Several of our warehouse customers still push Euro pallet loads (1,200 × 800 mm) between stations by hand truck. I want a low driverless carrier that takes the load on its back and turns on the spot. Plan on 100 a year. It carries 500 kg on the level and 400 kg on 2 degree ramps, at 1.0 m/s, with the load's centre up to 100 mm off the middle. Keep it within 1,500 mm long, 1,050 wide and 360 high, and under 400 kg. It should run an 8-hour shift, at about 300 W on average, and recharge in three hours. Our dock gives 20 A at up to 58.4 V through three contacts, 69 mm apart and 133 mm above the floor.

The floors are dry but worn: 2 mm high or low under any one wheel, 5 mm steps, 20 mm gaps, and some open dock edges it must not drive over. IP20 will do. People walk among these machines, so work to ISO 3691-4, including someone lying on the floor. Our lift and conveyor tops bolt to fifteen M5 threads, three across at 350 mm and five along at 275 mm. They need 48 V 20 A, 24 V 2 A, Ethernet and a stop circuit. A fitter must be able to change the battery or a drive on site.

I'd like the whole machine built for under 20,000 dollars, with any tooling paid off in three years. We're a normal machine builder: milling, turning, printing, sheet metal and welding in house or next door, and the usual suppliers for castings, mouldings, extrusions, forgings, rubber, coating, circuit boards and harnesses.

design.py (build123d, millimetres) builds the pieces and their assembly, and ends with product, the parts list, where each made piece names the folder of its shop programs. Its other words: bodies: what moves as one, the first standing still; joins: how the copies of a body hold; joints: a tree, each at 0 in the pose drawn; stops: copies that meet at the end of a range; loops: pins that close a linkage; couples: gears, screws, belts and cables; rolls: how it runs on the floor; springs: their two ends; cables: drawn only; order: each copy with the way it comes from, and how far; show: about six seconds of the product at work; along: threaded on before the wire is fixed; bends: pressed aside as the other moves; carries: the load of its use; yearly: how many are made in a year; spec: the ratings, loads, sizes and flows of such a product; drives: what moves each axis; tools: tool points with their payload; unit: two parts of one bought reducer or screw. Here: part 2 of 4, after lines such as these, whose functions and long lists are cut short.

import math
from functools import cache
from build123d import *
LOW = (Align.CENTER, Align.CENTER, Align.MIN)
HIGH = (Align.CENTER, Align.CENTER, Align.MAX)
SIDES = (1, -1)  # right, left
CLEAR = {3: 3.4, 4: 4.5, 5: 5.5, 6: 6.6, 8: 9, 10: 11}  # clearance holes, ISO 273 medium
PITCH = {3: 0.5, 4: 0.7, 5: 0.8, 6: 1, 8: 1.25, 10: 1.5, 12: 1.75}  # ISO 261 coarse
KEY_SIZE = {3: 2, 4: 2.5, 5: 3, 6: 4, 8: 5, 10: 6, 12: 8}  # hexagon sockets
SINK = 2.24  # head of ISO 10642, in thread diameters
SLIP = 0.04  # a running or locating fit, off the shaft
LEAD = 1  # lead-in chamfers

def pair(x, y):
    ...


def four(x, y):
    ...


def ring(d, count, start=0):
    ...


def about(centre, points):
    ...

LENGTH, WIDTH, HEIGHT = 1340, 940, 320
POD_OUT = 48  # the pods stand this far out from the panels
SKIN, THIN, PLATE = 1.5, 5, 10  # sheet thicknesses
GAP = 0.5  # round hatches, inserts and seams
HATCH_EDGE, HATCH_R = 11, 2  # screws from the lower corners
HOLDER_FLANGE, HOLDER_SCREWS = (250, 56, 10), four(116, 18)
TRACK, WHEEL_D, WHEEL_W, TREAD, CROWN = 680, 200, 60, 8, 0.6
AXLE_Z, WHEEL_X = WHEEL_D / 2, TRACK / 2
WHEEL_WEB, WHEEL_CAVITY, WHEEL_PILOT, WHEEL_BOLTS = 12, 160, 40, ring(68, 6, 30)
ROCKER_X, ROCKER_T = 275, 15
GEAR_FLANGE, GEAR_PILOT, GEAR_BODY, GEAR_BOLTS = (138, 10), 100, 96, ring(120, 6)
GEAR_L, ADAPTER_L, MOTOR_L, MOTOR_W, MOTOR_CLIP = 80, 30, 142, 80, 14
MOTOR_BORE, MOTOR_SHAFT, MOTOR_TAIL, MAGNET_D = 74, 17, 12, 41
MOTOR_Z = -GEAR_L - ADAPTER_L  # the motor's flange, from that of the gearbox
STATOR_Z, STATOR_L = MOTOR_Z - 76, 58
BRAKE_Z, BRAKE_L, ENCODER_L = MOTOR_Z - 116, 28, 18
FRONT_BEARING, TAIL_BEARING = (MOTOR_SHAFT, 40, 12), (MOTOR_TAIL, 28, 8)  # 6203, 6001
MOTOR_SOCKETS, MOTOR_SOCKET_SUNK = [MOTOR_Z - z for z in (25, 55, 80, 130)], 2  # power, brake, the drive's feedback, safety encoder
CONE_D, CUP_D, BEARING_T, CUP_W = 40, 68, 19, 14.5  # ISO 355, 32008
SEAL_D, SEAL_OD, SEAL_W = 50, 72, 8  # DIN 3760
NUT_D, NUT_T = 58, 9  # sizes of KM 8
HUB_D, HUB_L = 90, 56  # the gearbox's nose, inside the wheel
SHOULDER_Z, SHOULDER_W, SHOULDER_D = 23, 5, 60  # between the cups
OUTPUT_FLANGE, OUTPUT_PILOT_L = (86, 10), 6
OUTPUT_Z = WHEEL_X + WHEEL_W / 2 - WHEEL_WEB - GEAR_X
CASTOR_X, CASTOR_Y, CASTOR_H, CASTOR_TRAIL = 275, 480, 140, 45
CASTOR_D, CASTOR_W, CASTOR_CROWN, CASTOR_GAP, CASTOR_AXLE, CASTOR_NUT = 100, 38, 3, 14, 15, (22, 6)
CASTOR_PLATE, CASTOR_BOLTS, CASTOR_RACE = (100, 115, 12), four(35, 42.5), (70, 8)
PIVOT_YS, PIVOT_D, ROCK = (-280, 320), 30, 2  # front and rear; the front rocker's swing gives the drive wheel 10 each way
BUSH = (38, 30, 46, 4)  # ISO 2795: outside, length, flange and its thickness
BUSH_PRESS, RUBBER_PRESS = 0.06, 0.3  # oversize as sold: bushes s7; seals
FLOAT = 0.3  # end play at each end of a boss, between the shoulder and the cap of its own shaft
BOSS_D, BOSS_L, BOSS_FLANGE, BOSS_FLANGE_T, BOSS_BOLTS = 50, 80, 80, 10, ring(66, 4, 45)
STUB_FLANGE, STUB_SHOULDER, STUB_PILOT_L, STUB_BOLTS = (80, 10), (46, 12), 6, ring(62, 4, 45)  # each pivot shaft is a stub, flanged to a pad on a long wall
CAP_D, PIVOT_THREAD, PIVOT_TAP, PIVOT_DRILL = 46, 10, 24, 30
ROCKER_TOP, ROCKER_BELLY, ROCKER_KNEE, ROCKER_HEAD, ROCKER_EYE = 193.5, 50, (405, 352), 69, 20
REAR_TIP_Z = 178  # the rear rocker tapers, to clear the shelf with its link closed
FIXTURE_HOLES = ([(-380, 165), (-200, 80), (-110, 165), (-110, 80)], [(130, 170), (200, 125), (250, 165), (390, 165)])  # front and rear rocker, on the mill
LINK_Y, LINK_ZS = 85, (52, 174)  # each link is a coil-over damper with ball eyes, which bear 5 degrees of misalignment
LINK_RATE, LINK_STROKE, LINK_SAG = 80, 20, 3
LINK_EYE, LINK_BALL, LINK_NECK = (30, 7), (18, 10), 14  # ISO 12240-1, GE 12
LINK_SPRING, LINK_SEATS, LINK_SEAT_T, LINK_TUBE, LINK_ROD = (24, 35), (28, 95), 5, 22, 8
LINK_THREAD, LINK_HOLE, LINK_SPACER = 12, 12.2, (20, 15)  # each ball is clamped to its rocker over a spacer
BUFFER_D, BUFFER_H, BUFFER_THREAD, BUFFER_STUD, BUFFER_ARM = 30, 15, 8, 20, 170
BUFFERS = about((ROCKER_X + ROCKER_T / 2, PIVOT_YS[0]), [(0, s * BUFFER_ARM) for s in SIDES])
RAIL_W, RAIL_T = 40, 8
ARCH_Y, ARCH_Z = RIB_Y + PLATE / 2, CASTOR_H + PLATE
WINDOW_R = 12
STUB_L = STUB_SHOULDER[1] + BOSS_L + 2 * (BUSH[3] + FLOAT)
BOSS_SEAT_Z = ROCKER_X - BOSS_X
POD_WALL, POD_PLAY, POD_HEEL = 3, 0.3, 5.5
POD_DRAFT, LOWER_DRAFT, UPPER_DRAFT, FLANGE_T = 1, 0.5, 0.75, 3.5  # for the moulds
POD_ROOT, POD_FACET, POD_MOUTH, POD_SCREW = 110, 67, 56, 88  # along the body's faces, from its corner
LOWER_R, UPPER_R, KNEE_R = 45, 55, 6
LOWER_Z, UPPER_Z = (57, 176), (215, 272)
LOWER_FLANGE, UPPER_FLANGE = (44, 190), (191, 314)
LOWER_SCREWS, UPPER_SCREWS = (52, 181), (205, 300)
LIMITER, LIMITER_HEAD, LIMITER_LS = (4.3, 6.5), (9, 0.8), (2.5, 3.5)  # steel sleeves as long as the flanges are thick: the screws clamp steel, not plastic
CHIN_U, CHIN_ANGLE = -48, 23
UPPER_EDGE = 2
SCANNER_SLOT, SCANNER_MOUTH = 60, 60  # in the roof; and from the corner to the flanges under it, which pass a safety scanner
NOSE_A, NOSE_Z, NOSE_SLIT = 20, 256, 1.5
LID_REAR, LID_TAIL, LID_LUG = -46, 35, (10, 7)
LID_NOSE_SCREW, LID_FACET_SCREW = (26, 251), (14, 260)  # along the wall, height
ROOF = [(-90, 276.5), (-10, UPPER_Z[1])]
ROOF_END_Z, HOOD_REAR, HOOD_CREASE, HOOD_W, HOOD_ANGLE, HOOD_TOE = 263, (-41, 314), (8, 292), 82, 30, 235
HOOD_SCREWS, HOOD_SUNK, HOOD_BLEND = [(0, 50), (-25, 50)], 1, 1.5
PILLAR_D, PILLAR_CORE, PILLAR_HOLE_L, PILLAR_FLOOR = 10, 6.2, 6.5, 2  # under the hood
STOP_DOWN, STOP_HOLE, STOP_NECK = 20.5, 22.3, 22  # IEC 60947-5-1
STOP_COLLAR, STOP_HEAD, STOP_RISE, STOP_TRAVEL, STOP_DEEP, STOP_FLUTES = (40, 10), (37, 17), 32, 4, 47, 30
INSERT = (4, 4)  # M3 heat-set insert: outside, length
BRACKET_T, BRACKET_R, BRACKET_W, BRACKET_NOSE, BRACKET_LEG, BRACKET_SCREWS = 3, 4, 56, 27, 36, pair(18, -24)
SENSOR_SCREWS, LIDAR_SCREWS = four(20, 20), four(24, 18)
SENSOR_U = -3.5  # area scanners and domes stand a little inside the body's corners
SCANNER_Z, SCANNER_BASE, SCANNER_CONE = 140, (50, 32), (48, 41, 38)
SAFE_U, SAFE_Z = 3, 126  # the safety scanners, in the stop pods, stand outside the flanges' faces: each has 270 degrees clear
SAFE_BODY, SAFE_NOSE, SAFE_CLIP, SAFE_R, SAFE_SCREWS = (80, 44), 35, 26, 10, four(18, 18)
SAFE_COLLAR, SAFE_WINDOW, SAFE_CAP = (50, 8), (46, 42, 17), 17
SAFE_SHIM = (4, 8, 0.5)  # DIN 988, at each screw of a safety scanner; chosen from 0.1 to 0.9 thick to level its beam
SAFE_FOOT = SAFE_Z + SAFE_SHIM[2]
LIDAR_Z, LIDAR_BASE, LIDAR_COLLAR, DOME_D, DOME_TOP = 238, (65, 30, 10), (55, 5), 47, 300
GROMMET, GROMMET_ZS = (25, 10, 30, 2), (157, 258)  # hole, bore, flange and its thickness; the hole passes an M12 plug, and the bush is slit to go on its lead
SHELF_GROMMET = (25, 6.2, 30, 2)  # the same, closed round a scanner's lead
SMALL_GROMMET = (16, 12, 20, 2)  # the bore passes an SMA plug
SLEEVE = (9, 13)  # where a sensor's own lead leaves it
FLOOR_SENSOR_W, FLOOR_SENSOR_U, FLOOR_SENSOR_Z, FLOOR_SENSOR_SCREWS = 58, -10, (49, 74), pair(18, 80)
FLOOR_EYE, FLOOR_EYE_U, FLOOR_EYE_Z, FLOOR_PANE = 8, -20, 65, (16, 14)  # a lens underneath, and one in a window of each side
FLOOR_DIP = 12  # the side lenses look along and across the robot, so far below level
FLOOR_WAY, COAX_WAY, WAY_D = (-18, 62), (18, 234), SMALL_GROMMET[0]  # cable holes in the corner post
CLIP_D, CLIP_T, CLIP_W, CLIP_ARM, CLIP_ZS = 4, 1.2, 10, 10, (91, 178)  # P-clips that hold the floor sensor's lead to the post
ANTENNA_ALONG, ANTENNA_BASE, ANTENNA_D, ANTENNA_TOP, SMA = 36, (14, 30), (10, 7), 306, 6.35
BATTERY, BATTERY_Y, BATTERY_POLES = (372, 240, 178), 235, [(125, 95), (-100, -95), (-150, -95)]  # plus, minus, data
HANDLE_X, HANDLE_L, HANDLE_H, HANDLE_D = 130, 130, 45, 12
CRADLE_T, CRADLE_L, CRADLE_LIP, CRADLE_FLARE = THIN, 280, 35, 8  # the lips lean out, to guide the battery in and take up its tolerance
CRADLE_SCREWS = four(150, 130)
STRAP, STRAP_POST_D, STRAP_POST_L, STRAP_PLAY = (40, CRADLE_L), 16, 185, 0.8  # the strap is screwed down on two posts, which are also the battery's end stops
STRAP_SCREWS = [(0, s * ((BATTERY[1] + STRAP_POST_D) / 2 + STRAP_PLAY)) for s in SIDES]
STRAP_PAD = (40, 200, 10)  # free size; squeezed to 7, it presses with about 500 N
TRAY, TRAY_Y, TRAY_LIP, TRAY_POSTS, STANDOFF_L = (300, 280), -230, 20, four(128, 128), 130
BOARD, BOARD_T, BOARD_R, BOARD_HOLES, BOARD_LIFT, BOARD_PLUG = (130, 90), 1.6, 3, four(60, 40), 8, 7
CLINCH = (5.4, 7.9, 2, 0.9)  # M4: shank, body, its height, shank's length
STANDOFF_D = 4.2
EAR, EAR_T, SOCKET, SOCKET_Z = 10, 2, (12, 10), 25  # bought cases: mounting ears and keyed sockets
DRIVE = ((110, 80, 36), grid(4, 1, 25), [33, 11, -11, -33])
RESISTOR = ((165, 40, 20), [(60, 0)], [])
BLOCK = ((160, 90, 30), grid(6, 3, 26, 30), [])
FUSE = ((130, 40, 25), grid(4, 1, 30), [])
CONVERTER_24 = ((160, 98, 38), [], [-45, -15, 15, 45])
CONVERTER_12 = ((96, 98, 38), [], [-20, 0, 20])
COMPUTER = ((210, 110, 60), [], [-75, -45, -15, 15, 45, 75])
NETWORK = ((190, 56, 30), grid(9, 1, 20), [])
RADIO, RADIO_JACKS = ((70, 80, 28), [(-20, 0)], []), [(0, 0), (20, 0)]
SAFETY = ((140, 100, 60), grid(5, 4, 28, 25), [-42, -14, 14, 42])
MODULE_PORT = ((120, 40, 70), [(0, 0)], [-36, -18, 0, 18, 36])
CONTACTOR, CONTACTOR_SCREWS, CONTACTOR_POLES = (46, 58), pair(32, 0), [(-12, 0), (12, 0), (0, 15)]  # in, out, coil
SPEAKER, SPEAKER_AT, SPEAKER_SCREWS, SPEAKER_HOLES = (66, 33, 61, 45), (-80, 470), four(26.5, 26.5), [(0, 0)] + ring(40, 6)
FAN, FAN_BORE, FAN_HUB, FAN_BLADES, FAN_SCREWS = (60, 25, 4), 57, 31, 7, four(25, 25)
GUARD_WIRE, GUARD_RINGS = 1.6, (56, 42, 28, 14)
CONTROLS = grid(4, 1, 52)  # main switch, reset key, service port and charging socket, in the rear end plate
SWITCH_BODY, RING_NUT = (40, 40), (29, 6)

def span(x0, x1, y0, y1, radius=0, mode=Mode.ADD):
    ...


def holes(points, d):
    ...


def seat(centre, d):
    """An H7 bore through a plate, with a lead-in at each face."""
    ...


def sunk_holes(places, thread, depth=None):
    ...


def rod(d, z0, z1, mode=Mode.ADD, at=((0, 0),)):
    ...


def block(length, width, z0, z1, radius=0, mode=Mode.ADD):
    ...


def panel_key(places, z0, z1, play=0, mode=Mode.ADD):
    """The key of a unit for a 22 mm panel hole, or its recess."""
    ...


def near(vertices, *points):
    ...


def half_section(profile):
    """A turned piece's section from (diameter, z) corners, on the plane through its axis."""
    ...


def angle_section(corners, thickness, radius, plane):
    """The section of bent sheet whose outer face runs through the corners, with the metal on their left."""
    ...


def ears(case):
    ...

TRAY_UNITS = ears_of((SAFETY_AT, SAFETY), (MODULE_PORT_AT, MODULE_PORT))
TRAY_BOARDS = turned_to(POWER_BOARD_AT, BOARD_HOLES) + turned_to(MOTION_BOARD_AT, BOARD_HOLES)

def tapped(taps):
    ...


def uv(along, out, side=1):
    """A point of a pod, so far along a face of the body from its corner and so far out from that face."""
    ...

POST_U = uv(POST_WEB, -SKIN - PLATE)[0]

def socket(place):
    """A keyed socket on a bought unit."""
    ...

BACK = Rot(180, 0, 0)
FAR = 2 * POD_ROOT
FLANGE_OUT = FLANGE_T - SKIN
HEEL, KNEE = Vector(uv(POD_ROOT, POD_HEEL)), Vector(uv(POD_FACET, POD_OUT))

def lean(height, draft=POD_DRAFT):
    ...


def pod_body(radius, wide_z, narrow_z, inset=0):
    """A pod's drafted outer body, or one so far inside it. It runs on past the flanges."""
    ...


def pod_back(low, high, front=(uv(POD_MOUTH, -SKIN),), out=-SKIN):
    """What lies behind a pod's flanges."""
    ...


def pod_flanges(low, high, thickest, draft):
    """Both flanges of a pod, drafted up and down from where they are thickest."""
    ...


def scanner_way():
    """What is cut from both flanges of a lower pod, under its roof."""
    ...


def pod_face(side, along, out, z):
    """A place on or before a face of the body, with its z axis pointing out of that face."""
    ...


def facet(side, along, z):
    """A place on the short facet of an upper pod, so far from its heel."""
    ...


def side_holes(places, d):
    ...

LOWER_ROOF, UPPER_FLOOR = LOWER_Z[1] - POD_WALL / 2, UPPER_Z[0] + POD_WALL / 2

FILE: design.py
LOWER_HOLES, UPPER_HOLES = ([pod_face(s, POD_SCREW, FLANGE_OUT - lean(z - thickest, draft), z) for s in SIDES for z in heights]
                            for heights, thickest, draft in ((LOWER_SCREWS, LOWER_ROOF, LOWER_DRAFT), (UPPER_SCREWS, UPPER_FLOOR, UPPER_DRAFT)))
SHORT_LIMITERS, LONG_LIMITERS = ([pod_face(s, POD_SCREW, length - SKIN, z) for z in heights for s in SIDES]
                                 for length, heights in zip(LIMITER_LS, zip(LOWER_SCREWS, UPPER_SCREWS[::-1])))
CHIN = Plane((CHIN_U, 0, LOWER_Z[0])).rotated((0, -CHIN_ANGLE, 0))


@cache
def lower_moulding():  # open underneath
    low, high = LOWER_Z
    with BuildPart() as hollow:  # it ends bluntly, short of the heels, so that the core has no knife edges
        add(pod_body(LOWER_R, low, high - POD_WALL, POD_WALL))
        split(bisect_by=Plane((HEEL.X + POD_WALL / 2, 0, low)).rotated((0, 90 + POD_DRAFT, 0)))
    with BuildPart() as shell:
        add(pod_body(LOWER_R, low, high))
        add(hollow.part, mode=Mode.SUBTRACT)
        split(bisect_by=CHIN)
        with BuildSketch(Plane.XY.offset(high)):
            with Locations((-FAR / 4, 0)):
                SlotCenterToCenter(FAR / 2, SCANNER_SLOT)
        extrude(amount=-POD_WALL, mode=Mode.SUBTRACT)
        add(pod_flanges(*LOWER_FLANGE, LOWER_ROOF, LOWER_DRAFT))
        add(scanner_way(), mode=Mode.SUBTRACT)
        add(pod_back(*LOWER_FLANGE), mode=Mode.SUBTRACT)
    return shell.part


@cache
def make_lower_pod():
    with BuildPart() as pod:
        add(lower_moulding())
        side_holes(LOWER_HOLES, LIMITER[1])
    return pod.part


def upper_body(inset=0, low=UPPER_Z[0]):
    return pod_body(UPPER_R, HEIGHT, low, inset)


def upper_moulding(above):
    """The cup of an upper pod, up to its rim, with its flanges."""
    with BuildPart() as shell:
        add(upper_body())
        chamfer(shell.edges().group_by(Axis.Z)[0], UPPER_EDGE)
        add(upper_body(POD_WALL, UPPER_Z[0] + POD_WALL), mode=Mode.SUBTRACT)
        add(above, mode=Mode.SUBTRACT)
        add(pod_flanges(*UPPER_FLANGE, UPPER_FLOOR, UPPER_DRAFT))
        add(pod_back(*UPPER_FLANGE), mode=Mode.SUBTRACT)
    return shell.part


def lid_room():
    """The room that a lid fills inside the rim of an upper pod."""
    front = [(LID_REAR, LID_TAIL), uv(POD_MOUTH - POD_PLAY, -SKIN), uv(POD_MOUTH - POD_PLAY, FLANGE_OUT)]
    with BuildPart() as room:
        add(upper_body(POD_WALL + POD_PLAY, HOOD_TOE))
        add(pod_back(0, HEIGHT, front, FLANGE_OUT), mode=Mode.SUBTRACT)
    return room.part


def nose(along):
    with BuildSketch(Plane.XY.offset(HEIGHT + PLATE)) as plan:
        Polygon(uv(along, -along), uv(along, FAR, -1), uv(along, FAR), align=None)
    return plan.sketch


def above_lidar_pod():
    with BuildPart() as above:
        block(2 * FAR, 2 * FAR, UPPER_Z[1], HEIGHT + PLATE)
        extrude(nose(NOSE_A + 1), amount=NOSE_Z - HEIGHT - PLATE, taper=POD_DRAFT)
    return above.part


LID_SCREWS = [p for s in SIDES for p in (pod_face(s, LID_NOSE_SCREW[0], POD_OUT - lean(HEIGHT - LID_NOSE_SCREW[1]), LID_NOSE_SCREW[1]), facet(s, *LID_FACET_SCREW))]
LID_INSERTS = [p * Pos(0, 0, -POD_WALL - POD_PLAY) for p in LID_SCREWS]


@cache
def lidar_moulding():
    return upper_moulding(above_lidar_pod())


@cache
def make_lidar_pod():
    with BuildPart() as pod:
        add(lidar_moulding())
        side_holes(UPPER_HOLES, LIMITER[1])
        side_holes(LID_SCREWS, CLEAR[3])
    return pod.part


@cache
def make_lidar_lid():
    top = UPPER_Z[1]
    with BuildPart() as plate:
        add(lid_room())
        block(2 * FAR, 2 * FAR, top - POD_WALL, top, mode=Mode.INTERSECT)
    with BuildPart() as lid:
        add(upper_body(0, NOSE_Z + POD_PLAY))
        add(upper_body(POD_WALL), mode=Mode.SUBTRACT)
        add(upper_body(0, top - POD_WALL))
        block(2 * FAR, 2 * FAR, top, HEIGHT, mode=Mode.SUBTRACT)
        extrude(nose(NOSE_A - NOSE_SLIT), amount=-HEIGHT, mode=Mode.INTERSECT)
        add(plate.part)
        for place in LID_INSERTS:
            with Locations(place * Pos(-LID_LUG[0] / 2, 0)):
                Box(top - 1 - place.position.Z + LID_LUG[0] / 2, *LID_LUG, align=(Align.MIN, Align.CENTER, Align.MAX))
        with Locations(*LID_INSERTS):
            Cylinder(INSERT[0] / 2, LID_LUG[1], align=HIGH, mode=Mode.SUBTRACT)
        rod(LIDAR_COLLAR[0] + 2 * GAP, top - POD_WALL, top, Mode.SUBTRACT, [(SENSOR_U, 0)])
    return lid.part


def stop_face(z):
    """The point of the button's sloping face at that height."""
    return (HOOD_CREASE[0] + (HOOD_CREASE[1] - z) * math.tan(math.radians(HOOD_ANGLE)), z)


ROOF_LINE = [*ROOF, stop_face(ROOF_END_Z)]
HOOD_LINE = [(ROOF[0][0], HOOD_REAR[1]), HOOD_REAR, HOOD_CREASE]
STOP_SEAT = Pos(HOOD_CREASE[0], 0, HOOD_CREASE[1]) * Rot(0, 90 - HOOD_ANGLE, 0) * Pos(STOP_DOWN, 0, 0)


def under(line, inset=0):
    """The side view of all that lies under a line which ends in the button's face."""
    with BuildSketch(Plane.XZ) as view:
        Polygon((line[0][0], LOWER_Z[1]), stop_face(LOWER_Z[1]), *line[::-1], align=None)
        if inset:
            offset(amount=-inset, kind=Kind.INTERSECTION)
    return view.sketch


def above_stop_pod():
    with BuildPart() as above:
        block(2 * FAR, 2 * FAR, UPPER_Z[0], HEIGHT + PLATE)
        extrude(under(ROOF_LINE), amount=FAR, both=True, mode=Mode.SUBTRACT)
    return above.part


def roof_z(u):
    (u0, z0), (u1, z1) = ROOF_LINE[:2] if u < ROOF[1][0] else ROOF_LINE[1:]
    return z0 + (z1 - z0) * (u - u0) / (u1 - u0)


HOOD_PLACES = [Pos(u, s * v, roof_z(u) - HOOD_SUNK) for s in SIDES for u, v in HOOD_SCREWS]
HOOD_INSERTS = [p * Pos(0, 0, -POD_WALL - GAP) for p in HOOD_PLACES]
ANTENNA_SEAT, ANTENNA_HOLE = facet(1, ANTENNA_ALONG, COAX_WAY[1]) * Rot(0, -POD_DRAFT, 0), 6.5  # SMA bulkhead


def pillar(place, low_d, top, mode=Mode.ADD):
    """A drafted post that rises from the underside of an upper pod to so far above a place."""
    u, v, z = place.position
    with Locations((u, v, UPPER_Z[0])):
        Cone(low_d / 2, low_d / 2 - lean(z + top - UPPER_Z[0]), z + top - UPPER_Z[0], align=LOW, mode=mode)


@cache
def stop_moulding():
    with BuildPart() as shell:
        add(upper_moulding(above_stop_pod()))
        for place in HOOD_INSERTS:
            pillar(place, PILLAR_D, 0)
            pillar(place, PILLAR_CORE, -PILLAR_HOLE_L - PILLAR_FLOOR, Mode.SUBTRACT)
        with Locations(*HOOD_INSERTS):
            Cylinder(INSERT[0] / 2, PILLAR_HOLE_L, align=HIGH, mode=Mode.SUBTRACT)
    return shell.part


@cache
def make_stop_pod():
    with BuildPart() as pod:
        add(stop_moulding())
        side_holes(UPPER_HOLES, LIMITER[1])
        side_holes([ANTENNA_SEAT], ANTENNA_HOLE)
    return pod.part


@cache
def make_stop_hood():
    with BuildPart() as hood:
        extrude(under(HOOD_LINE), amount=HOOD_W / 2, both=True)
        fillet(hood.edges().filter_by(Plane.XZ), HOOD_BLEND)
        extrude(under(ROOF_LINE), amount=FAR, both=True)
        extrude(under(ROOF_LINE, POD_WALL), amount=FAR, both=True, mode=Mode.SUBTRACT)
        extrude(under(HOOD_LINE, POD_WALL), amount=HOOD_W / 2 - POD_WALL, both=True, mode=Mode.SUBTRACT)
        add(lid_room(), mode=Mode.INTERSECT)
        with Locations(STOP_SEAT):
            Cylinder(STOP_HOLE / 2, POD_WALL, align=HIGH, mode=Mode.SUBTRACT)
        panel_key([STOP_SEAT], -POD_WALL, 0, mode=Mode.SUBTRACT)
        with Locations(*HOOD_INSERTS):
            Cylinder(PILLAR_D / 2 - 1, POD_WALL, align=LOW)
        sunk_holes(HOOD_PLACES, 3, 2 * POD_WALL)
    return hood.part


def limiter(length):  # its head lies on z = 0
    with BuildPart() as sleeve:
        rod(LIMITER[1], -length, 0)
        rod(LIMITER_HEAD[0], 0, LIMITER_HEAD[1])
        Hole(LIMITER[0] / 2)
    return sleeve.part


@cache
def make_short_limiter():
    return limiter(LIMITER_LS[0])


@cache
def make_long_limiter():
    return limiter(LIMITER_LS[1])


BRACKET_SECTION = ([(BRACKET_NOSE, 0), (POST_U, 0), (POST_U, -BRACKET_LEG)], BRACKET_T, BRACKET_R, Plane.XZ)
BRACKET_BACK = Plane((POST_U + BRACKET_T, 0, 0), (0, 1, 0), (1, 0, 0))


def sensor_bracket(screws, u=SENSOR_U, thread=3):
    with BuildPart() as bracket:
        extrude(angle_section(*BRACKET_SECTION), amount=BRACKET_W / 2, both=True)
        fillet(bracket.edges().filter_by(Axis.Z).group_by(Axis.X)[-1], HATCH_R)
        holes(about((u, 0), screws), CLEAR[thread])
        with Locations(BRACKET_BACK):
            holes(BRACKET_SCREWS, CLEAR[5])
    return bracket.part


@cache
def make_sensor_bracket():
    return sensor_bracket(SENSOR_SCREWS)


@cache
def make_lidar_bracket():
    return sensor_bracket(LIDAR_SCREWS)


@cache
def make_safety_bracket():
    return sensor_bracket(SAFE_SCREWS, SAFE_U, 4)


INWARD = Rot(0, -90, 0)
SENSOR_TAP, SAFE_TAP = 6, 8
SCANNER_OUTLET = Pos(-SCANNER_BASE[0] / 2, 0, GROMMET_ZS[0] - SCANNER_Z) * INWARD
SAFE_OUTLET = Pos(SAFE_NOSE - SAFE_BODY[0], 0, GROMMET_ZS[0] - SAFE_FOOT) * INWARD
LIDAR_OUTLET = Pos(-LIDAR_BASE[0] / 2, 0, GROMMET_ZS[1] - LIDAR_Z) * INWARD


def lead_sleeve(place):
    """The root of a sensor's own lead. Its plug goes through the corner post, to a socket under the deck."""
    with Locations(place):
        Cylinder(SLEEVE[0] / 2, SLEEVE[1], align=LOW)


@cache
def make_scanner():
    (side, height), (low, high, cone) = SCANNER_BASE, SCANNER_CONE
    with BuildPart() as scanner:
        block(side, side, 0, height, THIN)
        revolve(half_section([(0, height), (side, height), (side, height + THIN), (low, height + THIN), (high, height + cone), (0, height + cone)]), Axis.Z)
        rod(3, 0, SENSOR_TAP, Mode.SUBTRACT, SENSOR_SCREWS)
        lead_sleeve(SCANNER_OUTLET)
    return scanner.part


@cache
def make_safety_scanner():
    (side, height), (collar, collar_h), (low, high, window_h) = SAFE_BODY, SAFE_COLLAR, SAFE_WINDOW
    sill = height + collar_h
    top = sill + window_h + SAFE_CAP
    with BuildPart() as scanner:
        with BuildSketch() as plan:
            span(SAFE_NOSE - side, SAFE_NOSE, -side / 2, side / 2)
            chamfer(plan.vertices().group_by(Axis.X)[-1], SAFE_CLIP)
            fillet(plan.vertices(), SAFE_R)
        extrude(amount=height)
        revolve(half_section([(0, height), (collar, height), (collar, sill), (low, sill), (high, sill + window_h), (high, top), (0, top)]), Axis.Z)
        rod(4, 0, SAFE_TAP, Mode.SUBTRACT, SAFE_SCREWS)
        lead_sleeve(SAFE_OUTLET)
    return scanner.part


@cache
def make_scanner_shim():
    bore, outside, thickness = SAFE_SHIM
    return annulus(bore, outside, 0, thickness)


DOME_Z = DOME_TOP - LIDAR_Z - DOME_D / 2


@cache
def make_lidar_base():
    (side, height, radius), (collar, collar_h) = LIDAR_BASE, LIDAR_COLLAR
    with BuildPart() as base:
        block(side, side, 0, height, radius)
        rod(collar - 2, height, DOME_Z)
        rod(collar, DOME_Z - collar_h + 1, DOME_Z + 1)
        chamfer(base.edges().group_by(Axis.Z)[-1], 1.5)
        rod(DOME_D, DOME_Z, DOME_Z + 1, Mode.SUBTRACT)
        rod(3, 0, SENSOR_TAP, Mode.SUBTRACT, LIDAR_SCREWS)
        lead_sleeve(LIDAR_OUTLET)
    return base.part


@cache
def make_lidar_dome():
    with BuildPart() as dome:
        with Locations((0, 0, DOME_Z)):
            Sphere(DOME_D / 2, arc_size1=0, align=LOW)
    return dome.part


@cache
def make_floor_sensor():
    (low, high), deep = FLOOR_SENSOR_Z, FLOOR_SENSOR_U - POST_U
    with BuildPart() as sensor:
        with BuildSketch():
            span(-FLOOR_SENSOR_W / 2, FLOOR_SENSOR_W / 2, low, high)
        extrude(amount=deep)
        fillet(sensor.edges().filter_by(Axis.Y).group_by(Axis.Z)[-1], 1)
        with BuildSketch():
            span(-BRACKET_W / 2, BRACKET_W / 2, low, FLOOR_SENSOR_SCREWS[0][1] + EAR - BRACKET_T, HATCH_R)
        extrude(amount=BRACKET_T)
        holes(FLOOR_SENSOR_SCREWS, CLEAR[5])
        lead_sleeve(Pos(FLOOR_WAY) * BACK)
        with Locations(Pos(0, low, FLOOR_EYE_U - POST_U) * Rot(-90, 0, 0)):
            Cylinder(FLOOR_EYE, 2, align=LOW, mode=Mode.SUBTRACT)  # the lens that looks down
        for s in SIDES:
            with Locations((s * FLOOR_SENSOR_W / 2, FLOOR_EYE_Z, FLOOR_EYE_U - POST_U)):
                Box(2 * GAP, *FLOOR_PANE[::-1], mode=Mode.SUBTRACT)
                with Locations(Rot(0, s * 45, 0) * Rot(FLOOR_DIP, 0, 0)):
                    Cylinder(FLOOR_EYE / 2, 12, mode=Mode.SUBTRACT)  # the lenses that look along and across the robot
    return sensor.part


def cable_bush(hole, bore, flange, lip):
    with BuildPart() as grommet:
        revolve(half_section([(bore, lip), (flange, lip), (flange, 0), (hole, 0), (hole, -THIN), (hole + 1.5, -THIN), (hole - 1, -THIN - lip), (bore, -THIN - lip)]), Axis.Z)
        fillet(grommet.edges().group_by(Axis.Z)[-1], 1)
    return grommet.part


@cache
def make_grommet():
    return cable_bush(*GROMMET)


@cache
def make_shelf_grommet():
    return cable_bush(*SHELF_GROMMET)


@cache
def make_small_grommet():
    return cable_bush(*SMALL_GROMMET)


CLIP_R = CLIP_D / 2 + CLIP_T


@cache
def make_cable_clip():  # the screw stands on the origin
    with BuildPart() as clip:
        with BuildSketch(Plane.XZ):
            span(-CLIP_ARM, CLIP_W / 2, 0, 2 * CLIP_T)
            with Locations((-CLIP_ARM, CLIP_R)):
                Circle(CLIP_R)
                Circle(CLIP_D / 2, mode=Mode.SUBTRACT)
        extrude(amount=CLIP_W / 2, both=True)
        Hole(CLEAR[4] / 2)
    return clip.part


STOP_NECK_L = 13


@cache
def make_stop_body():
    with BuildPart() as body:
        rod(STOP_COLLAR[0], 0, STOP_COLLAR[1])
        chamfer(body.edges().group_by(Axis.Z)[-1], 1)
        rod(STOP_NECK, -STOP_NECK_L, 0)
        panel_key([Pos()], GAP - POD_WALL, 0, GAP)
        rod(STOP_NECK - THIN, -STOP_TRAVEL, STOP_COLLAR[1], Mode.SUBTRACT)
    return body.part


@cache
def make_stop_head():
    d, height = STOP_HEAD
    with BuildPart() as head:
        rod(d, STOP_RISE - height, STOP_RISE)
        fillet(head.edges().group_by(Axis.Z)[-1], 1.5)
        rod(2, STOP_RISE - height, STOP_RISE - 4, Mode.SUBTRACT, ring(d + GAP, STOP_FLUTES))
        rod(STOP_NECK - THIN - 0.1, 0, STOP_RISE - height)
    return head.part


@cache
def make_stop_contacts():
    with BuildPart() as contacts:
        block(30, 20, -STOP_DEEP, -STOP_NECK_L, 1)
        rod(5.5, -STOP_DEEP, 2 - STOP_DEEP, Mode.SUBTRACT, four(9, 5))  # terminal screws
    return contacts.part


@cache
def make_ring_nut():
    with BuildPart() as nut:
        rod(RING_NUT[0], 0, RING_NUT[1])
        rod(3, 0, RING_NUT[1], Mode.SUBTRACT, ring(RING_NUT[0] + 1, 6))
        Hole(STOP_NECK / 2)
    return nut.part


SMA_L, SMA_NUT, SMA_TAIL = 11, (8, 2), (4, 10)  # thread, nut, crimp sleeve


@cache
def make_antenna():
    (side, height), top = ANTENNA_BASE, ANTENNA_TOP - COAX_WAY[1]
    with BuildPart() as antenna:
        with Locations((-2, 0)):
            Box(height, side, side, align=LOW)
        fillet(antenna.edges().filter_by(Axis.X), 2)
        with Locations(Pos(0, 0, side / 2) * Rot(0, 90, 0)):
            Cone(ANTENNA_D[0] / 2, ANTENNA_D[1] / 2, top, align=LOW)
        fillet(antenna.edges().filter_by(GeomType.CIRCLE).group_by(Axis.X)[-1], ANTENNA_D[1] / 2 - 1)
        rod(SMA_NUT[0] + 2, 0, SMA_NUT[1], Mode.SUBTRACT)
        rod(SMA, 0, SMA_L - POD_WALL + 1, Mode.SUBTRACT)
    return antenna.part


@cache
def make_antenna_jack():
    with BuildPart() as jack:
        rod(SMA, 0, SMA_L)
        hexagon(SMA_NUT[0], -SMA_NUT[1], 0)
        rod(SMA_TAIL[0], -SMA_TAIL[1], 0)
    return jack.part


def hexagon(flats, z0, z1, mode=Mode.ADD):
    with BuildSketch(Plane.XY.offset(z0)) as section:
        RegularPolygon(flats / 2, 6, major_radius=False)
    extrude(section.sketch, amount=z1 - z0, mode=mode)


def nut(thread, flats, height):
    with BuildPart() as body:
        hexagon(flats, 0, height)
        Hole(thread / 2)
    return body.part


@cache
def make_antenna_nut():
    return nut(SMA, *SMA_NUT)


# ================================================================ wheel and wheel drive: z points outboard along the axle
RIM_D, WEB_Z = WHEEL_D - 2 * TREAD, WHEEL_W / 2 - WHEEL_WEB
WHEEL_INSIDE = [(WHEEL_CAVITY + 2 * LEAD, -WHEEL_W / 2), (WHEEL_CAVITY, LEAD - WHEEL_W / 2), (WHEEL_CAVITY, WEB_Z - 4), (WHEEL_CAVITY - 8, WEB_Z),
                (WHEEL_PILOT + 2 * LEAD, WEB_Z), (WHEEL_PILOT, WEB_Z + LEAD), (WHEEL_PILOT, WHEEL_W / 2)]


@cache
def make_wheel_centre():
    with BuildPart() as centre:
        revolve(half_section(WHEEL_INSIDE + [(RIM_D, WHEEL_W / 2), (RIM_D, -WHEEL_W / 2)]), Axis.Z)
        holes(WHEEL_BOLTS, CLEAR[8])
    return centre.part

@cache
def make_wheel_tread():
    half, edge = WHEEL_W / 2, WHEEL_D - 2 * CROWN
    with BuildPart() as tread:
        revolve(half_section([(RIM_D, -half), (edge, -half), (WHEEL_D, 0), (edge, half), (RIM_D, half)]), Axis.Z)
        fillet([e for e in tread.edges().filter_by(GeomType.CIRCLE) if abs(e.radius - edge / 2) < 0.01], 3)
    return tread.part


RACE = (56.4, 63.6)  # the cup's raceway at its back and front


@cache
def make_bearing_cup():
    with BuildPart() as cup:
        revolve(half_section([(RACE[0], 0), (CUP_D, 0), (CUP_D, CUP_W), (RACE[1], CUP_W)]), Axis.Z)
        fillet(cup.edges().group_by(Axis.Z)[0].sort_by(SortBy.LENGTH)[-1], 1)
    return cup.part


@cache
def make_bearing_cone():  # inner ring, with rollers and cage as one body
    low, high = (RACE[0] - 0.08 + (RACE[1] - RACE[0]) * z / CUP_W for z in (2, 15.5))
    with BuildPart() as cone:
        revolve(half_section([(CONE_D, 0), (47, 0), (47, 2), (low, 2), (high, 15.5), (55, 15.5), (55, BEARING_T), (CONE_D, BEARING_T)]), Axis.Z)
        fillet(cone.edges().group_by(Axis.Z)[-1].sort_by(SortBy.LENGTH)[0], 1)
    return cone.part


@cache
def make_shaft_seal():  # the air side lies on z = 0
    outside, lip = SEAL_OD + RUBBER_PRESS, SEAL_D - 2 * RUBBER_PRESS
    with BuildPart() as seal:
        revolve(half_section([(SEAL_D + 3, 0), (outside, 0), (outside, SEAL_W - 1), (SEAL_OD - 1.5, SEAL_W), (SEAL_OD - 6, SEAL_W), (SEAL_OD - 6, 2), (SEAL_D + 5, 2),
                              (SEAL_D + 5, SEAL_W - 1), (SEAL_D + 3, SEAL_W - 1), (lip, 5.5), (lip, 5), (SEAL_D + 3, 2)]), Axis.Z)
    return seal.part


@cache
def make_lock_nut():
    with BuildPart() as body:
        revolve(half_section([(CONE_D, 0), (NUT_D, 0), (NUT_D, NUT_T - 2), (SEAL_D, NUT_T), (CONE_D, NUT_T)]), Axis.Z)
        with PolarLocations(NUT_D / 2, 4):
            Box(5, 6, NUT_T, align=LOW, mode=Mode.SUBTRACT)
    return body.part


# ---------------------------------------------------------------- gearbox and motor: z = 0 is the face of the flange that lies on the rocker
CARRIER = (66, -68, -14)
SUN_D, SUN_Z = 12, -40
CUP_Z, SEAL_Z, NUT_Z = SHOULDER_Z + SHOULDER_W, HUB_L - SEAL_W, SHOULDER_Z - BEARING_T - NUT_T
FLANGE_Z = OUTPUT_Z - OUTPUT_FLANGE[1]


@cache
def make_gearbox_case():
    flange, flange_t = GEAR_FLANGE
    outside = [(GEAR_BODY, -GEAR_L), (GEAR_BODY, -ROCKER_T - 3), (GEAR_PILOT - SLIP, -ROCKER_T), (GEAR_PILOT - SLIP, 0), (flange, 0), (flange, flange_t), (HUB_D, flange_t), (HUB_D, HUB_L)]
    inside = [(SEAL_OD, HUB_L), (SEAL_OD, SEAL_Z), (CUP_D, SEAL_Z), (CUP_D, CUP_Z), (SHOULDER_D, CUP_Z), (SHOULDER_D, SHOULDER_Z), (CUP_D, SHOULDER_Z), (CUP_D, CARRIER[1] - 1),
              (2 * MOTOR_SHAFT, CARRIER[1] - 1), (2 * MOTOR_SHAFT, -GEAR_L)]
    with BuildPart() as case:
        block(MOTOR_W, MOTOR_W, MOTOR_Z, -GEAR_L)
        chamfer(case.edges().filter_by(Axis.Z), MOTOR_CLIP)
        Hole(MOTOR_SHAFT)
        revolve(half_section(outside + inside), Axis.Z)
        holes(GEAR_BOLTS, CLEAR[8])
    return case.part


@cache
def make_gearbox_output():  # planet carrier and flanged wheel shaft as one body
    with BuildPart() as output:
        rod(WHEEL_PILOT - SLIP, OUTPUT_Z, OUTPUT_Z + OUTPUT_PILOT_L)
        chamfer(output.edges().group_by(Axis.Z)[-1], LEAD)
        rod(OUTPUT_FLANGE[0], FLANGE_Z, OUTPUT_Z)
        rod(SEAL_D, CUP_Z + BEARING_T, FLANGE_Z)
        rod(CONE_D, CARRIER[2], FLANGE_Z)
        rod(*CARRIER)
        rod(SUN_D + 0.2, CARRIER[1], SUN_Z + 1, Mode.SUBTRACT)
        rod(8, FLANGE_Z, OUTPUT_Z, Mode.SUBTRACT, WHEEL_BOLTS)
    return output.part


TAIL_Z = BRAKE_Z + BRAKE_L
MOTOR_END = MOTOR_Z - MOTOR_L
MOTOR_SOCKET_PLACES = [Pos(0, MOTOR_W / 2 - MOTOR_SOCKET_SUNK, z) * Rot(-90, 0, 0) for z in MOTOR_SOCKETS]


@cache
def make_motor_case():
    with BuildPart() as case:
        block(MOTOR_W, MOTOR_W, MOTOR_END, MOTOR_Z)
        chamfer(case.edges().filter_by(Axis.Z), MOTOR_CLIP)
        rod(MOTOR_BORE, TAIL_Z + TAIL_BEARING[2], MOTOR_Z - FRONT_BEARING[2], Mode.SUBTRACT)
        rod(MOTOR_BORE, MOTOR_END + 3, TAIL_Z, Mode.SUBTRACT)
        rod(FRONT_BEARING[1], MOTOR_Z - FRONT_BEARING[2], MOTOR_Z, Mode.SUBTRACT)
        rod(TAIL_BEARING[1], TAIL_Z, TAIL_Z + TAIL_BEARING[2], Mode.SUBTRACT)
        for place in MOTOR_SOCKET_PLACES:
            socket(place)
    return case.part


def annulus(bore, outside, z0, z1):
    with BuildPart() as body:
        rod(outside, z0, z1)
        rod(bore, z0, z1, Mode.SUBTRACT)
    return body.part


@cache
def make_motor_stator():
    return annulus(MAGNET_D + 1, MOTOR_BORE, STATOR_Z, STATOR_Z + STATOR_L)


@cache
def make_motor_front_bearing():
    return annulus(*FRONT_BEARING[:2], MOTOR_Z - FRONT_BEARING[2], MOTOR_Z)


@cache
def make_motor_tail_bearing():
    return annulus(*TAIL_BEARING[:2], TAIL_Z, TAIL_Z + TAIL_BEARING[2])


DISC = (56, TAIL_Z - 9, TAIL_Z - 5)  # the brake's friction disc


@cache
def make_motor_rotor():  # with the sun shaft and the brake disc
    with BuildPart() as rotor:
        rod(SUN_D, MOTOR_Z, SUN_Z)
        rod(MOTOR_SHAFT - SLIP, STATOR_Z, CARRIER[1] - THIN)
        rod(MAGNET_D, STATOR_Z + THIN, STATOR_Z + STATOR_L - THIN)
        rod(MOTOR_TAIL - SLIP, BRAKE_Z - ENCODER_L + THIN, STATOR_Z)
        rod(*DISC)
    return rotor.part


@cache
def make_motor_brake():
    with BuildPart() as brake:
        rod(MOTOR_BORE - 4, BRAKE_Z, TAIL_Z)
        rod(DISC[0] + 2, DISC[1] - 0.1, DISC[2] + 0.1, Mode.SUBTRACT)
        rod(MOTOR_TAIL + 2, BRAKE_Z, TAIL_Z, Mode.SUBTRACT)
    return brake.part


@cache
def make_motor_encoder():
    return annulus(MOTOR_TAIL + GAP, 48, BRAKE_Z - ENCODER_L, BRAKE_Z)


# ================================================================ rocker and castors
ROCKER_SEATS = ([((0, AXLE_Z), GEAR_PILOT), ((PIVOT_YS[0], AXLE_Z), BOSS_D)], [((PIVOT_YS[1], AXLE_Z), BOSS_D)])
ROCKER_HOLES = [{CLEAR[8]: fixture, CLEAR[6]: about((y, AXLE_Z), BOSS_BOLTS), LINK_HOLE: [(LINK_Y, z)]} for fixture, y, z in zip(FIXTURE_HOLES, PIVOT_YS, LINK_ZS)]
ROCKER_TAPS = ({8: about((0, AXLE_Z), GEAR_BOLTS)}, {})


def rocker_plate(k, way, tip_z, inner_end, hump=None):
    """The front (0) or rear (1) rocker: an arm over the castor, a knee clear of its swing, and its own inner end."""
    tip, knee = way * (CASTOR_Y + CASTOR_PLATE[1] / 2 - THIN), [(way * ROCKER_KNEE[0], ARCH_Z), (way * ROCKER_KNEE[1], ROCKER_BELLY)]
    with BuildPart() as rocker:
        with BuildSketch() as outline:
            Polygon(*[(tip, tip_z), (tip, ARCH_Z), *knee, *inner_end][::-way], align=None)
            fillet(near(outline.vertices(), *knee), 2 * WINDOW_R)
            fillet(near(outline.vertices(), *[p for p in inner_end if p != hump]), WINDOW_R)
            if hump:
                fillet(near(outline.vertices(), hump), ROCKER_HEAD)
        extrude(amount=ROCKER_T)
        for centre, d in ROCKER_SEATS[k]:
            seat(centre, d)
        for d, points in ROCKER_HOLES[k].items():
            holes(points, d)
        tapped(ROCKER_TAPS[k])
    return rocker.part


@cache
def make_rocker():
    head, tail, step = ROCKER_HEAD, LINK_Y + ROCKER_EYE, BUFFERS[0][1] + BUFFER_D
    low, high, eye_top = AXLE_Z - head, AXLE_Z + head, LINK_ZS[0] + ROCKER_EYE
    return rocker_plate(0, -1, ROCKER_TOP, [(step, ROCKER_BELLY), (-head / 2, low), (tail, low), (tail, eye_top), (head, eye_top + ROCKER_EYE), (head, high), (step + ROCKER_TOP - high, high), (step, ROCKER_TOP)], (head, high))


@cache
def make_rear_rocker():
    nose = LINK_Y - ROCKER_EYE
    return rocker_plate(1, 1, REAR_TIP_Z, [(PIVOT_YS[1] - BOSS_FLANGE / 2, ROCKER_BELLY), (nose, LINK_ZS[1] - WINDOW_R), (nose, ROCKER_TOP), (ROCKER_KNEE[0], ROCKER_TOP)])


LINK_L = LINK_ZS[1] - LINK_ZS[0]


def link_eye(z):
    """A ball eye about x."""
    with Locations(Pos(0, 0, z) * Rot(0, 90, 0)):
        Cylinder(LINK_EYE[0] / 2, LINK_EYE[1])
        Sphere((LINK_BALL[0] + SLIP) / 2, mode=Mode.SUBTRACT)


@cache
def make_link_body():  # the lower eye is the origin
    seat_z, top = LINK_SEATS[0], LINK_SEATS[1] - LINK_STROKE + LINK_SAG
    with BuildPart() as body:
        link_eye(0)
        rod(LINK_NECK, LINK_EYE[0] / 2 - 2, seat_z)
        rod(LINK_SPRING[1], seat_z - LINK_SEAT_T, seat_z)  # the threaded seat, which sets the preload
        rod(LINK_TUBE, seat_z, top)
        rod(LINK_ROD + SLIP, seat_z, top, Mode.SUBTRACT)
    return body.part


@cache
def make_link_rod():
    seat_z = LINK_SEATS[1]
    with BuildPart() as piston:
        link_eye(LINK_L)
        rod(LINK_NECK, seat_z, LINK_L - LINK_EYE[0] / 2 + 2)
        rod(LINK_SPRING[1], seat_z, seat_z + LINK_SEAT_T)
        rod(LINK_ROD, LINK_SEATS[0] + LINK_STROKE, seat_z)
    return piston.part


@cache
def make_link_spring():
    return annulus(*LINK_SPRING, 0, LINK_SEATS[1] - LINK_SEATS[0])


@cache
def make_link_ball():
    with BuildPart() as ball:
        Sphere(LINK_BALL[0] / 2)
        Cylinder(LINK_BALL[0], LINK_BALL[1], mode=Mode.INTERSECT)
        Hole(LINK_THREAD / 2)
    return ball.part


@cache
def make_link_spacer():
    return annulus(LINK_HOLE, LINK_SPACER[0], 0, LINK_SPACER[1])


@cache
def make_rocker_foot():
    with BuildPart() as foot:
        block(*CASTOR_PLATE[:2], 0, PLATE, THIN)
        holes(CASTOR_BOLTS, CLEAR[10])
    return foot.part


BOSS_INBOARD = [(BOSS_D - LEAD, 0), (BOSS_D, LEAD / 2), (BOSS_D, BOSS_SEAT_Z - BOSS_FLANGE_T), (BOSS_FLANGE - LEAD, BOSS_SEAT_Z - BOSS_FLANGE_T), (BOSS_FLANGE, BOSS_SEAT_Z - BOSS_FLANGE_T + LEAD / 2)]
BOSS_OUTBOARD = [(BOSS_D - SLIP - 2 * LEAD, BOSS_L), (BOSS_D - SLIP, BOSS_L - LEAD), (BOSS_D - SLIP, BOSS_SEAT_Z), (BOSS_FLANGE - LEAD, BOSS_SEAT_Z), (BOSS_FLANGE, BOSS_SEAT_Z - LEAD / 2)]
BOSS_BORE = [(BUSH[0] + LEAD, BOSS_L), (BUSH[0], BOSS_L - LEAD), (BUSH[0], LEAD), (BUSH[0] + LEAD, 0)]


@cache
def make_pivot_boss():
    with BuildPart() as boss:
        revolve(half_section(BOSS_INBOARD + BOSS_OUTBOARD[::-1] + BOSS_BORE), Axis.Z)
        holes(BOSS_BOLTS, 6)
    return boss.part


@cache
def make_pivot_bush():
    outside, length, flange, t = BUSH
    with BuildPart() as bush:
        rod(outside + BUSH_PRESS, t - length, 0)
        chamfer(bush.edges().group_by(Axis.Z)[0], 0.6)
        rod(flange, 0, t)
        seat((0, 0), PIVOT_D)
    return bush.part


JOURNAL = PIVOT_D - SLIP
STUB_INBOARD = [(JOURNAL - 2 * LEAD, -STUB_PILOT_L), (JOURNAL, LEAD - STUB_PILOT_L), (JOURNAL, 0), (STUB_FLANGE[0] - LEAD, 0), (STUB_FLANGE[0], LEAD / 2)]
STUB_OUTBOARD = [(JOURNAL - 2 * LEAD, STUB_L), (JOURNAL, STUB_L - LEAD), (JOURNAL, STUB_SHOULDER[1]), STUB_SHOULDER, (STUB_SHOULDER[0], STUB_FLANGE[1]),
                 (STUB_FLANGE[0] - LEAD, STUB_FLANGE[1]), (STUB_FLANGE[0], STUB_FLANGE[1] - LEAD / 2)]


@cache
def make_pivot_shaft():  # z = 0 lies on the pad
    with BuildPart() as shaft:
        revolve(half_section([(0, -STUB_PILOT_L), *STUB_INBOARD, *STUB_OUTBOARD[::-1], (0, STUB_L)]), Axis.Z)
        holes(STUB_BOLTS, 8)
        rod(PIVOT_THREAD, STUB_L, STUB_L - PIVOT_TAP, Mode.SUBTRACT)
        rod(PIVOT_THREAD - PITCH[PIVOT_THREAD], STUB_L, STUB_L - PIVOT_DRILL, Mode.SUBTRACT)
    return shaft.part


@cache
def make_pivot_cap():
    return annulus(CLEAR[PIVOT_THREAD], CAP_D, 0, THIN)


@cache
def make_rubber_stop():
    with BuildPart() as stop:
        rod(BUFFER_D, 2, BUFFER_H)
    return stop.part


@cache
def make_stop_stud():
    with BuildPart() as stud:
        rod(BUFFER_D, 0, 2)
        rod(BUFFER_THREAD, -BUFFER_STUD, 0)
    return stud.part


CASTOR_AXLE_AT = (0, -CASTOR_TRAIL, CASTOR_D / 2 - CASTOR_H)
RACE_Z = -CASTOR_PLATE[2] - CASTOR_RACE[1]


@cache
def make_castor_plate():
    with BuildPart() as plate:
        block(*CASTOR_PLATE[:2], -CASTOR_PLATE[2], 0, THIN)
        rod(CASTOR_RACE[0] - PLATE, RACE_Z, -CASTOR_PLATE[2])
        holes(CASTOR_BOLTS, CLEAR[10])
    return plate.part


@cache
def make_castor_fork():
    (d, height), (_, y, z) = CASTOR_RACE, CASTOR_AXLE_AT
    with BuildPart() as fork:
        rod(d, RACE_Z - height, -CASTOR_PLATE[2] - 1)
        rod(d - PLATE + 0.1, RACE_Z, 0, Mode.SUBTRACT)
        with BuildSketch(Plane.YZ):
            Polygon((-d / 2 + 2, RACE_Z - 1), (y - CASTOR_AXLE, z), (y + CASTOR_AXLE, z), (d / 2 - 2, RACE_Z - 2 * height), (d / 2 - 2, RACE_Z - 1), align=None)
            with Locations((y, z)):
                Circle(CASTOR_AXLE)
        extrude(amount=CASTOR_GAP / 2 - GAP, both=True)
        with Locations(Pos(CASTOR_AXLE_AT) * Rot(0, 90, 0)):
            Cylinder((CASTOR_AXLE - SLIP) / 2, CASTOR_GAP + 2 * CASTOR_W)
        with BuildSketch(*[Plane.YZ.offset(s * (CASTOR_GAP / 2 + CASTOR_W - CASTOR_NUT[1] / 2)) for s in SIDES]):
            with Locations((y, z)):
                RegularPolygon(CASTOR_NUT[0] / 2, 6, major_radius=False)
        extrude(amount=CASTOR_NUT[1] / 2, both=True)
    return fork.part


@cache
def make_castor_wheel():
    edge = CASTOR_D / 2 - CASTOR_CROWN
    with BuildPart() as wheel:
        with BuildSketch(Plane.XZ) as section:
            with BuildLine():
                ThreePointArc((edge, -CASTOR_W / 2), (CASTOR_D / 2, 0), (edge, CASTOR_W / 2))
                Polyline((edge, CASTOR_W / 2), (0, CASTOR_W / 2), (0, -CASTOR_W / 2), (edge, -CASTOR_W / 2))
            make_face()
            fillet(section.vertices().group_by(Axis.X)[-1], 2)
        revolve(axis=Axis.Z)
        for s in SIDES:
            revolve(half_section([(34, s * CASTOR_W / 2), (40, s * THIN), (70, s * THIN), (76, s * CASTOR_W / 2)]), Axis.Z, mode=Mode.SUBTRACT)
            rod(CASTOR_NUT[0] + 6, s * (CASTOR_W / 2 - CASTOR_NUT[1] - FLOAT), s * CASTOR_W / 2, Mode.SUBTRACT)
        Hole(CASTOR_AXLE / 2)
    return wheel.part


# ================================================================ equipment
def sockets(case):
    (_, width, height), top, side = case
    return [Pos(x, y, height) for x, y in top] + [Pos(x, width / 2, SOCKET_Z) * Rot(-90, 0, 0) for x in side]


def cased(case):
    """A bought unit in a case with four mounting ears."""
    length, width, height = case[0]
    with BuildPart() as unit:
        block(length, width + 2 * EAR, 0, EAR_T, HATCH_R)
        block(length, width, 0, height, HATCH_R)
        holes(ears(case), CLEAR[4])
        for place in sockets(case):
            socket(place)
    return unit.part


@cache
def make_servo_drive():
    return cased(DRIVE)


@cache
def make_brake_resistor():
    return cased(RESISTOR)


@cache
def make_terminal_block():
    return cased(BLOCK)


@cache
def make_fuse_holder():
    return cased(FUSE)


@cache
def make_converter_24():
    return cased(CONVERTER_24)


@cache
def make_converter_12():
    return cased(CONVERTER_12)


@cache
def make_computer():
    return cased(COMPUTER)


@cache
def make_ethernet_switch():
    return cased(NETWORK)


@cache
def make_radio():
    with BuildPart() as radio:
        add(cased(RADIO))
        rod(SMA, RADIO[0][2], RADIO[0][2] + SOCKET[1], at=RADIO_JACKS)
    return radio.part


@cache
def make_safety_controller():
    return cased(SAFETY)


@cache
def make_module_port():
    return cased(MODULE_PORT)


CONTACTOR_SOCKETS = [Pos(x, y, CONTACTOR[1]) for x, y in CONTACTOR_POLES]


@cache
def make_contactor():
    d, height = CONTACTOR
    with BuildPart() as contactor:
        block(2 * CONTACTOR_SCREWS[0][0] + EAR + 2, 2 * EAR, 0, EAR_T, THIN)
        rod(d, 0, height)
        holes(CONTACTOR_SCREWS, CLEAR[4])
        for place in CONTACTOR_SOCKETS:
            socket(place)
    return contactor.part


BATTERY_SOCKETS = [Pos(x, y, BATTERY[2]) for x, y in BATTERY_POLES]


@cache
def make_battery():
    top = BATTERY[2]
    with BuildPart() as battery:
        block(*BATTERY[:2], 0, BATTERY[2], THIN)
        chamfer(battery.edges().group_by(Axis.Z)[0], CRADLE_T)
        for place in BATTERY_SOCKETS:
            socket(place)
        for s in SIDES:
            with BuildLine(Plane.YZ.offset(s * HANDLE_X)) as handle:
                FilletPolyline((-HANDLE_L / 2, top), (-HANDLE_L / 2, top + HANDLE_H), (HANDLE_L / 2, top + HANDLE_H), (HANDLE_L / 2, top), radius=HANDLE_D)
            with BuildSketch(Plane.XY.offset(top)):
                with Locations((s * HANDLE_X, -HANDLE_L / 2)):
                    Circle(HANDLE_D / 2)
            sweep(path=handle.wire())
    return battery.part


CRADLE_X = BATTERY[0] / 2 + CRADLE_T - GAP
CRADLE_MOUTH = CRADLE_X + lean(CRADLE_LIP, CRADLE_FLARE)
CRADLE_SECTION = ([(-CRADLE_MOUTH, CRADLE_LIP), (-CRADLE_X, 0), (CRADLE_X, 0), (CRADLE_MOUTH, CRADLE_LIP)], CRADLE_T, CRADLE_T, Plane.XZ)


@cache
def make_battery_tray():
    with BuildPart() as tray:
        extrude(angle_section(*CRADLE_SECTION), amount=CRADLE_L / 2, both=True)
        holes(CRADLE_SCREWS, CLEAR[6])
        holes(STRAP_SCREWS, CLEAR[8])
    return tray.part


@cache
def make_battery_strap():
    with BuildPart() as strap:
        block(*STRAP, 0, RAIL_T, THIN)
        holes(STRAP_SCREWS, CLEAR[8])
    return strap.part


@cache
def make_strap_pad():
    with BuildPart() as pad:
        block(*STRAP_PAD[:2], -STRAP_PAD[2], 0)
    return pad.part


TRAY_X, TRAY_EDGE = TRAY[0] / 2, BRACKET_T - TRAY_LIP
TRAY_SECTION = ([(TRAY_X, TRAY_EDGE), (TRAY_X, BRACKET_T), (-TRAY_X, BRACKET_T), (-TRAY_X, TRAY_EDGE)], BRACKET_T, BRACKET_R, Plane.XZ)
TRAY_PRESS_HOLES = {CLINCH[0]: about((0, -TRAY_Y), TRAY_UNITS), STANDOFF_D: about((0, -TRAY_Y), TRAY_BOARDS)}


@cache
def make_electronics_tray():
    with BuildPart() as tray:
        extrude(angle_section(*TRAY_SECTION), amount=TRAY[1] / 2, both=True)
        holes(TRAY_POSTS, CLEAR[6])
        for d, points in TRAY_PRESS_HOLES.items():
            holes(points, d)
    return tray.part


def bare_board():
    with BuildPart() as board:
        block(*BOARD, 0, BOARD_T, BOARD_R)
        holes(BOARD_HOLES, 3.2)
    return board.part


@cache
def make_power_board():
    return bare_board()


@cache
def make_motion_board():
    return bare_board()


@cache
def make_control_plate():
    with BuildPart() as plate:
        block(*HOLDER_FLANGE[:2], 0, BRACKET_T, HATCH_R)
        holes(CONTROLS, STOP_HOLE)  # IEC 60947-5-1
        panel_key(CONTROLS, 0, BRACKET_T, mode=Mode.SUBTRACT)
        holes(HOLDER_SCREWS, CLEAR[5])
    return plate.part


SWITCH_POLES = [Pos(x, y, -SWITCH_BODY[1]) * BACK for x, y in [(0, EAR), (0, -EAR), *pair(SOCKET[0], 0)]]  # main pole; the charging socket's pole
SWITCH_SOCKET = Pos(0, 0, -SWITCH_BODY[1]) * BACK
INLET_POLES = [Pos(x, y, -SWITCH_BODY[1]) * BACK for x, y in ring(2 * SOCKET[0], 3, 90)]  # interlock, plus, minus


def panel_unit(places):
    """The body of a unit for a 22 mm panel hole, which a ring nut holds from the front."""
    with BuildPart() as unit:
        block(SWITCH_BODY[0], SWITCH_BODY[0], -SWITCH_BODY[1], 0, BRACKET_T)
        rod(STOP_NECK, 0, STOP_NECK_L)
        panel_key([Pos()], 0, BRACKET_T - GAP, GAP)
        for place in places:
            socket(place)
    return unit.part


@cache
def make_main_switch():
    with BuildPart() as switch:
        add(panel_unit(SWITCH_POLES))
        block(19, 6, STOP_NECK_L, STOP_RISE, HATCH_R)
    return switch.part


@cache
def make_reset_key():
    with BuildPart() as switch:
        add(panel_unit([SWITCH_SOCKET]))
        block(18, 3, STOP_NECK_L, STOP_RISE, 1)
    return switch.part


@cache
def make_service_port():
    with BuildPart() as port:
        add(panel_unit([SWITCH_SOCKET]))
        block(8, 12, 0, STOP_NECK_L, mode=Mode.SUBTRACT)  # RJ45
    return port.part


@cache
def make_charging_socket():
    with BuildPart() as inlet:
        add(panel_unit(INLET_POLES))
        rod(4, 0, STOP_NECK_L, Mode.SUBTRACT, ring(EAR, 3, 90))  # sunken contacts
    return inlet.part


FAN_SOCKET = Pos(-FAN[0] / 2, 0, FAN[1] / 2) * INWARD


@cache
def make_fan():
    side, depth, flange = FAN
    with BuildPart() as fan:
        block(side, side, 0, flange, flange)
        block(side, side, depth - flange, depth, flange)
        rod(side, 0, depth)
        rod(2 * flange, 0, depth, at=FAN_SCREWS)
        Hole(FAN_BORE / 2)
        rod(FAN_HUB, 0, flange)
        rod(FAN_HUB - 2 * flange, 0, depth - 2 * flange)  # stator
        with Locations((-side / 2, 0)):
            Box(1, SOCKET[0] + flange, depth, align=(Align.MIN, Align.CENTER, Align.MIN))
        with PolarLocations(side / 4, 3, 30):
            Box(side / 2 - 2, flange, BRACKET_T, align=LOW)
        holes(FAN_SCREWS, 4.3)
        socket(FAN_SOCKET)
    return fan.part


@cache
def make_fan_impeller():
    _, depth, flange = FAN
    with BuildPart() as impeller:
        rod(FAN_HUB, flange + GAP, depth - 2)
        with Locations(*[Rot(0, 0, 360 * k / FAN_BLADES) * Pos((FAN_HUB + FAN_BORE) / 4 - 1.5, 0, depth / 2 + 1) * Rot(40, 0, 0) for k in range(FAN_BLADES)]):
            Box((FAN_BORE - FAN_HUB) / 2, depth / 2, 1)
        rod(FAN_HUB - 2 * flange + 0.1, 0, depth - 2 * flange + 0.1, Mode.SUBTRACT)
    return impeller.part


@cache
def make_fan_guard():
    with BuildPart() as guard:
        with BuildSketch():
            for d in GUARD_RINGS:
                Circle(d / 2)
                Circle(d / 2 - GUARD_WIRE, mode=Mode.SUBTRACT)
            for turn in (45, -45):
                Rectangle(2 * math.hypot(*FAN_SCREWS[0]), GUARD_WIRE, rotation=turn)
            with Locations(*FAN_SCREWS):
                Circle(FAN[2])
        extrude(amount=GUARD_WIRE)
        holes(FAN_SCREWS, CLEAR[4])
    return guard.part


SPEAKER_SOCKET = Pos(0, 0, SPEAKER[1])


@cache
def make_speaker():  # face down
    side, depth, basket, magnet = SPEAKER
    with BuildPart() as speaker:
        block(side, side, 0, BRACKET_T, THIN)
        revolve(half_section([(0, 0), (basket, 0), (basket, BRACKET_T), (magnet - PLATE, depth - 14), (magnet, depth - 14), (magnet, depth), (0, depth)]), Axis.Z)
        Cone(basket / 2 - BRACKET_T, PLATE, 14, align=LOW, mode=Mode.SUBTRACT)
        holes(SPEAKER_SCREWS, 3.6)
        socket(SPEAKER_SOCKET)
    return speaker.part


# ================================================================ fasteners
@cache
def cap_screw(d, length):  # ISO 4762
    with BuildPart() as screw:
        rod({3: 5.5, 4: 7, 5: 8.5, 6: 10, 8: 13, 10: 16, 12: 18}[d], 0, d)
        rod(d, -length, 0)
        hexagon(KEY_SIZE[d] * 1.25, d / 2, d, Mode.SUBTRACT)
    return screw.part


@cache
def button_screw(d, length):  # ISO 7380
    with BuildPart() as screw:
        with BuildSketch(Plane.XZ):
            with BuildLine():
                Polyline((0.4 * d, 0.55 * d), (0, 0.55 * d), (0, -length), (d / 2, -length), (d / 2, 0), (0.95 * d, 0), (0.95 * d, 0.08 * d))
                RadiusArc((0.95 * d, 0.08 * d), (0.4 * d, 0.55 * d), -d)
            make_face()
        revolve(axis=Axis.Z)
        hexagon(KEY_SIZE[d], 0.2 * d, d, Mode.SUBTRACT)
    return screw.part


@cache
def sunk_screw(d, length):  # ISO 10642
    with BuildPart() as screw:
        revolve(half_section([(0, 0), (0, -length), (d, -length), (d, (1 - SINK) * d / 2), (SINK * d, 0)]), Axis.Z)
        hexagon(KEY_SIZE[d], -0.4 * d, 0, Mode.SUBTRACT)
    return screw.part


@cache
def set_screw(d, length):  # ISO 4026
    with BuildPart() as screw:
        rod(d, -length, 0)
        hexagon(d / 2, -0.4 * d, 0, Mode.SUBTRACT)
    return screw.part


def nylon_nut(d, flats, body, height):  # ISO 7040
    with BuildPart() as locknut:
        hexagon(flats, 0, body)
        rod(flats - 1, body, height)
        Hole(d / 2)
    return locknut.part


@cache
def make_castor_nut():
    return nylon_nut(10, 16, 8.4, 11.4)


@cache
def make_link_nut():
    return nylon_nut(LINK_THREAD, 18, 10.8, 14.4)


@cache
def make_stop_nut():
    return nylon_nut(BUFFER_THREAD, 13, 6.8, 9.2)


TRAY_POST, STRAP_POST = (6, STANDOFF_L, 8, 12), (8, STRAP_POST_L, 14, 16)  # thread, length, stud, tapped depth
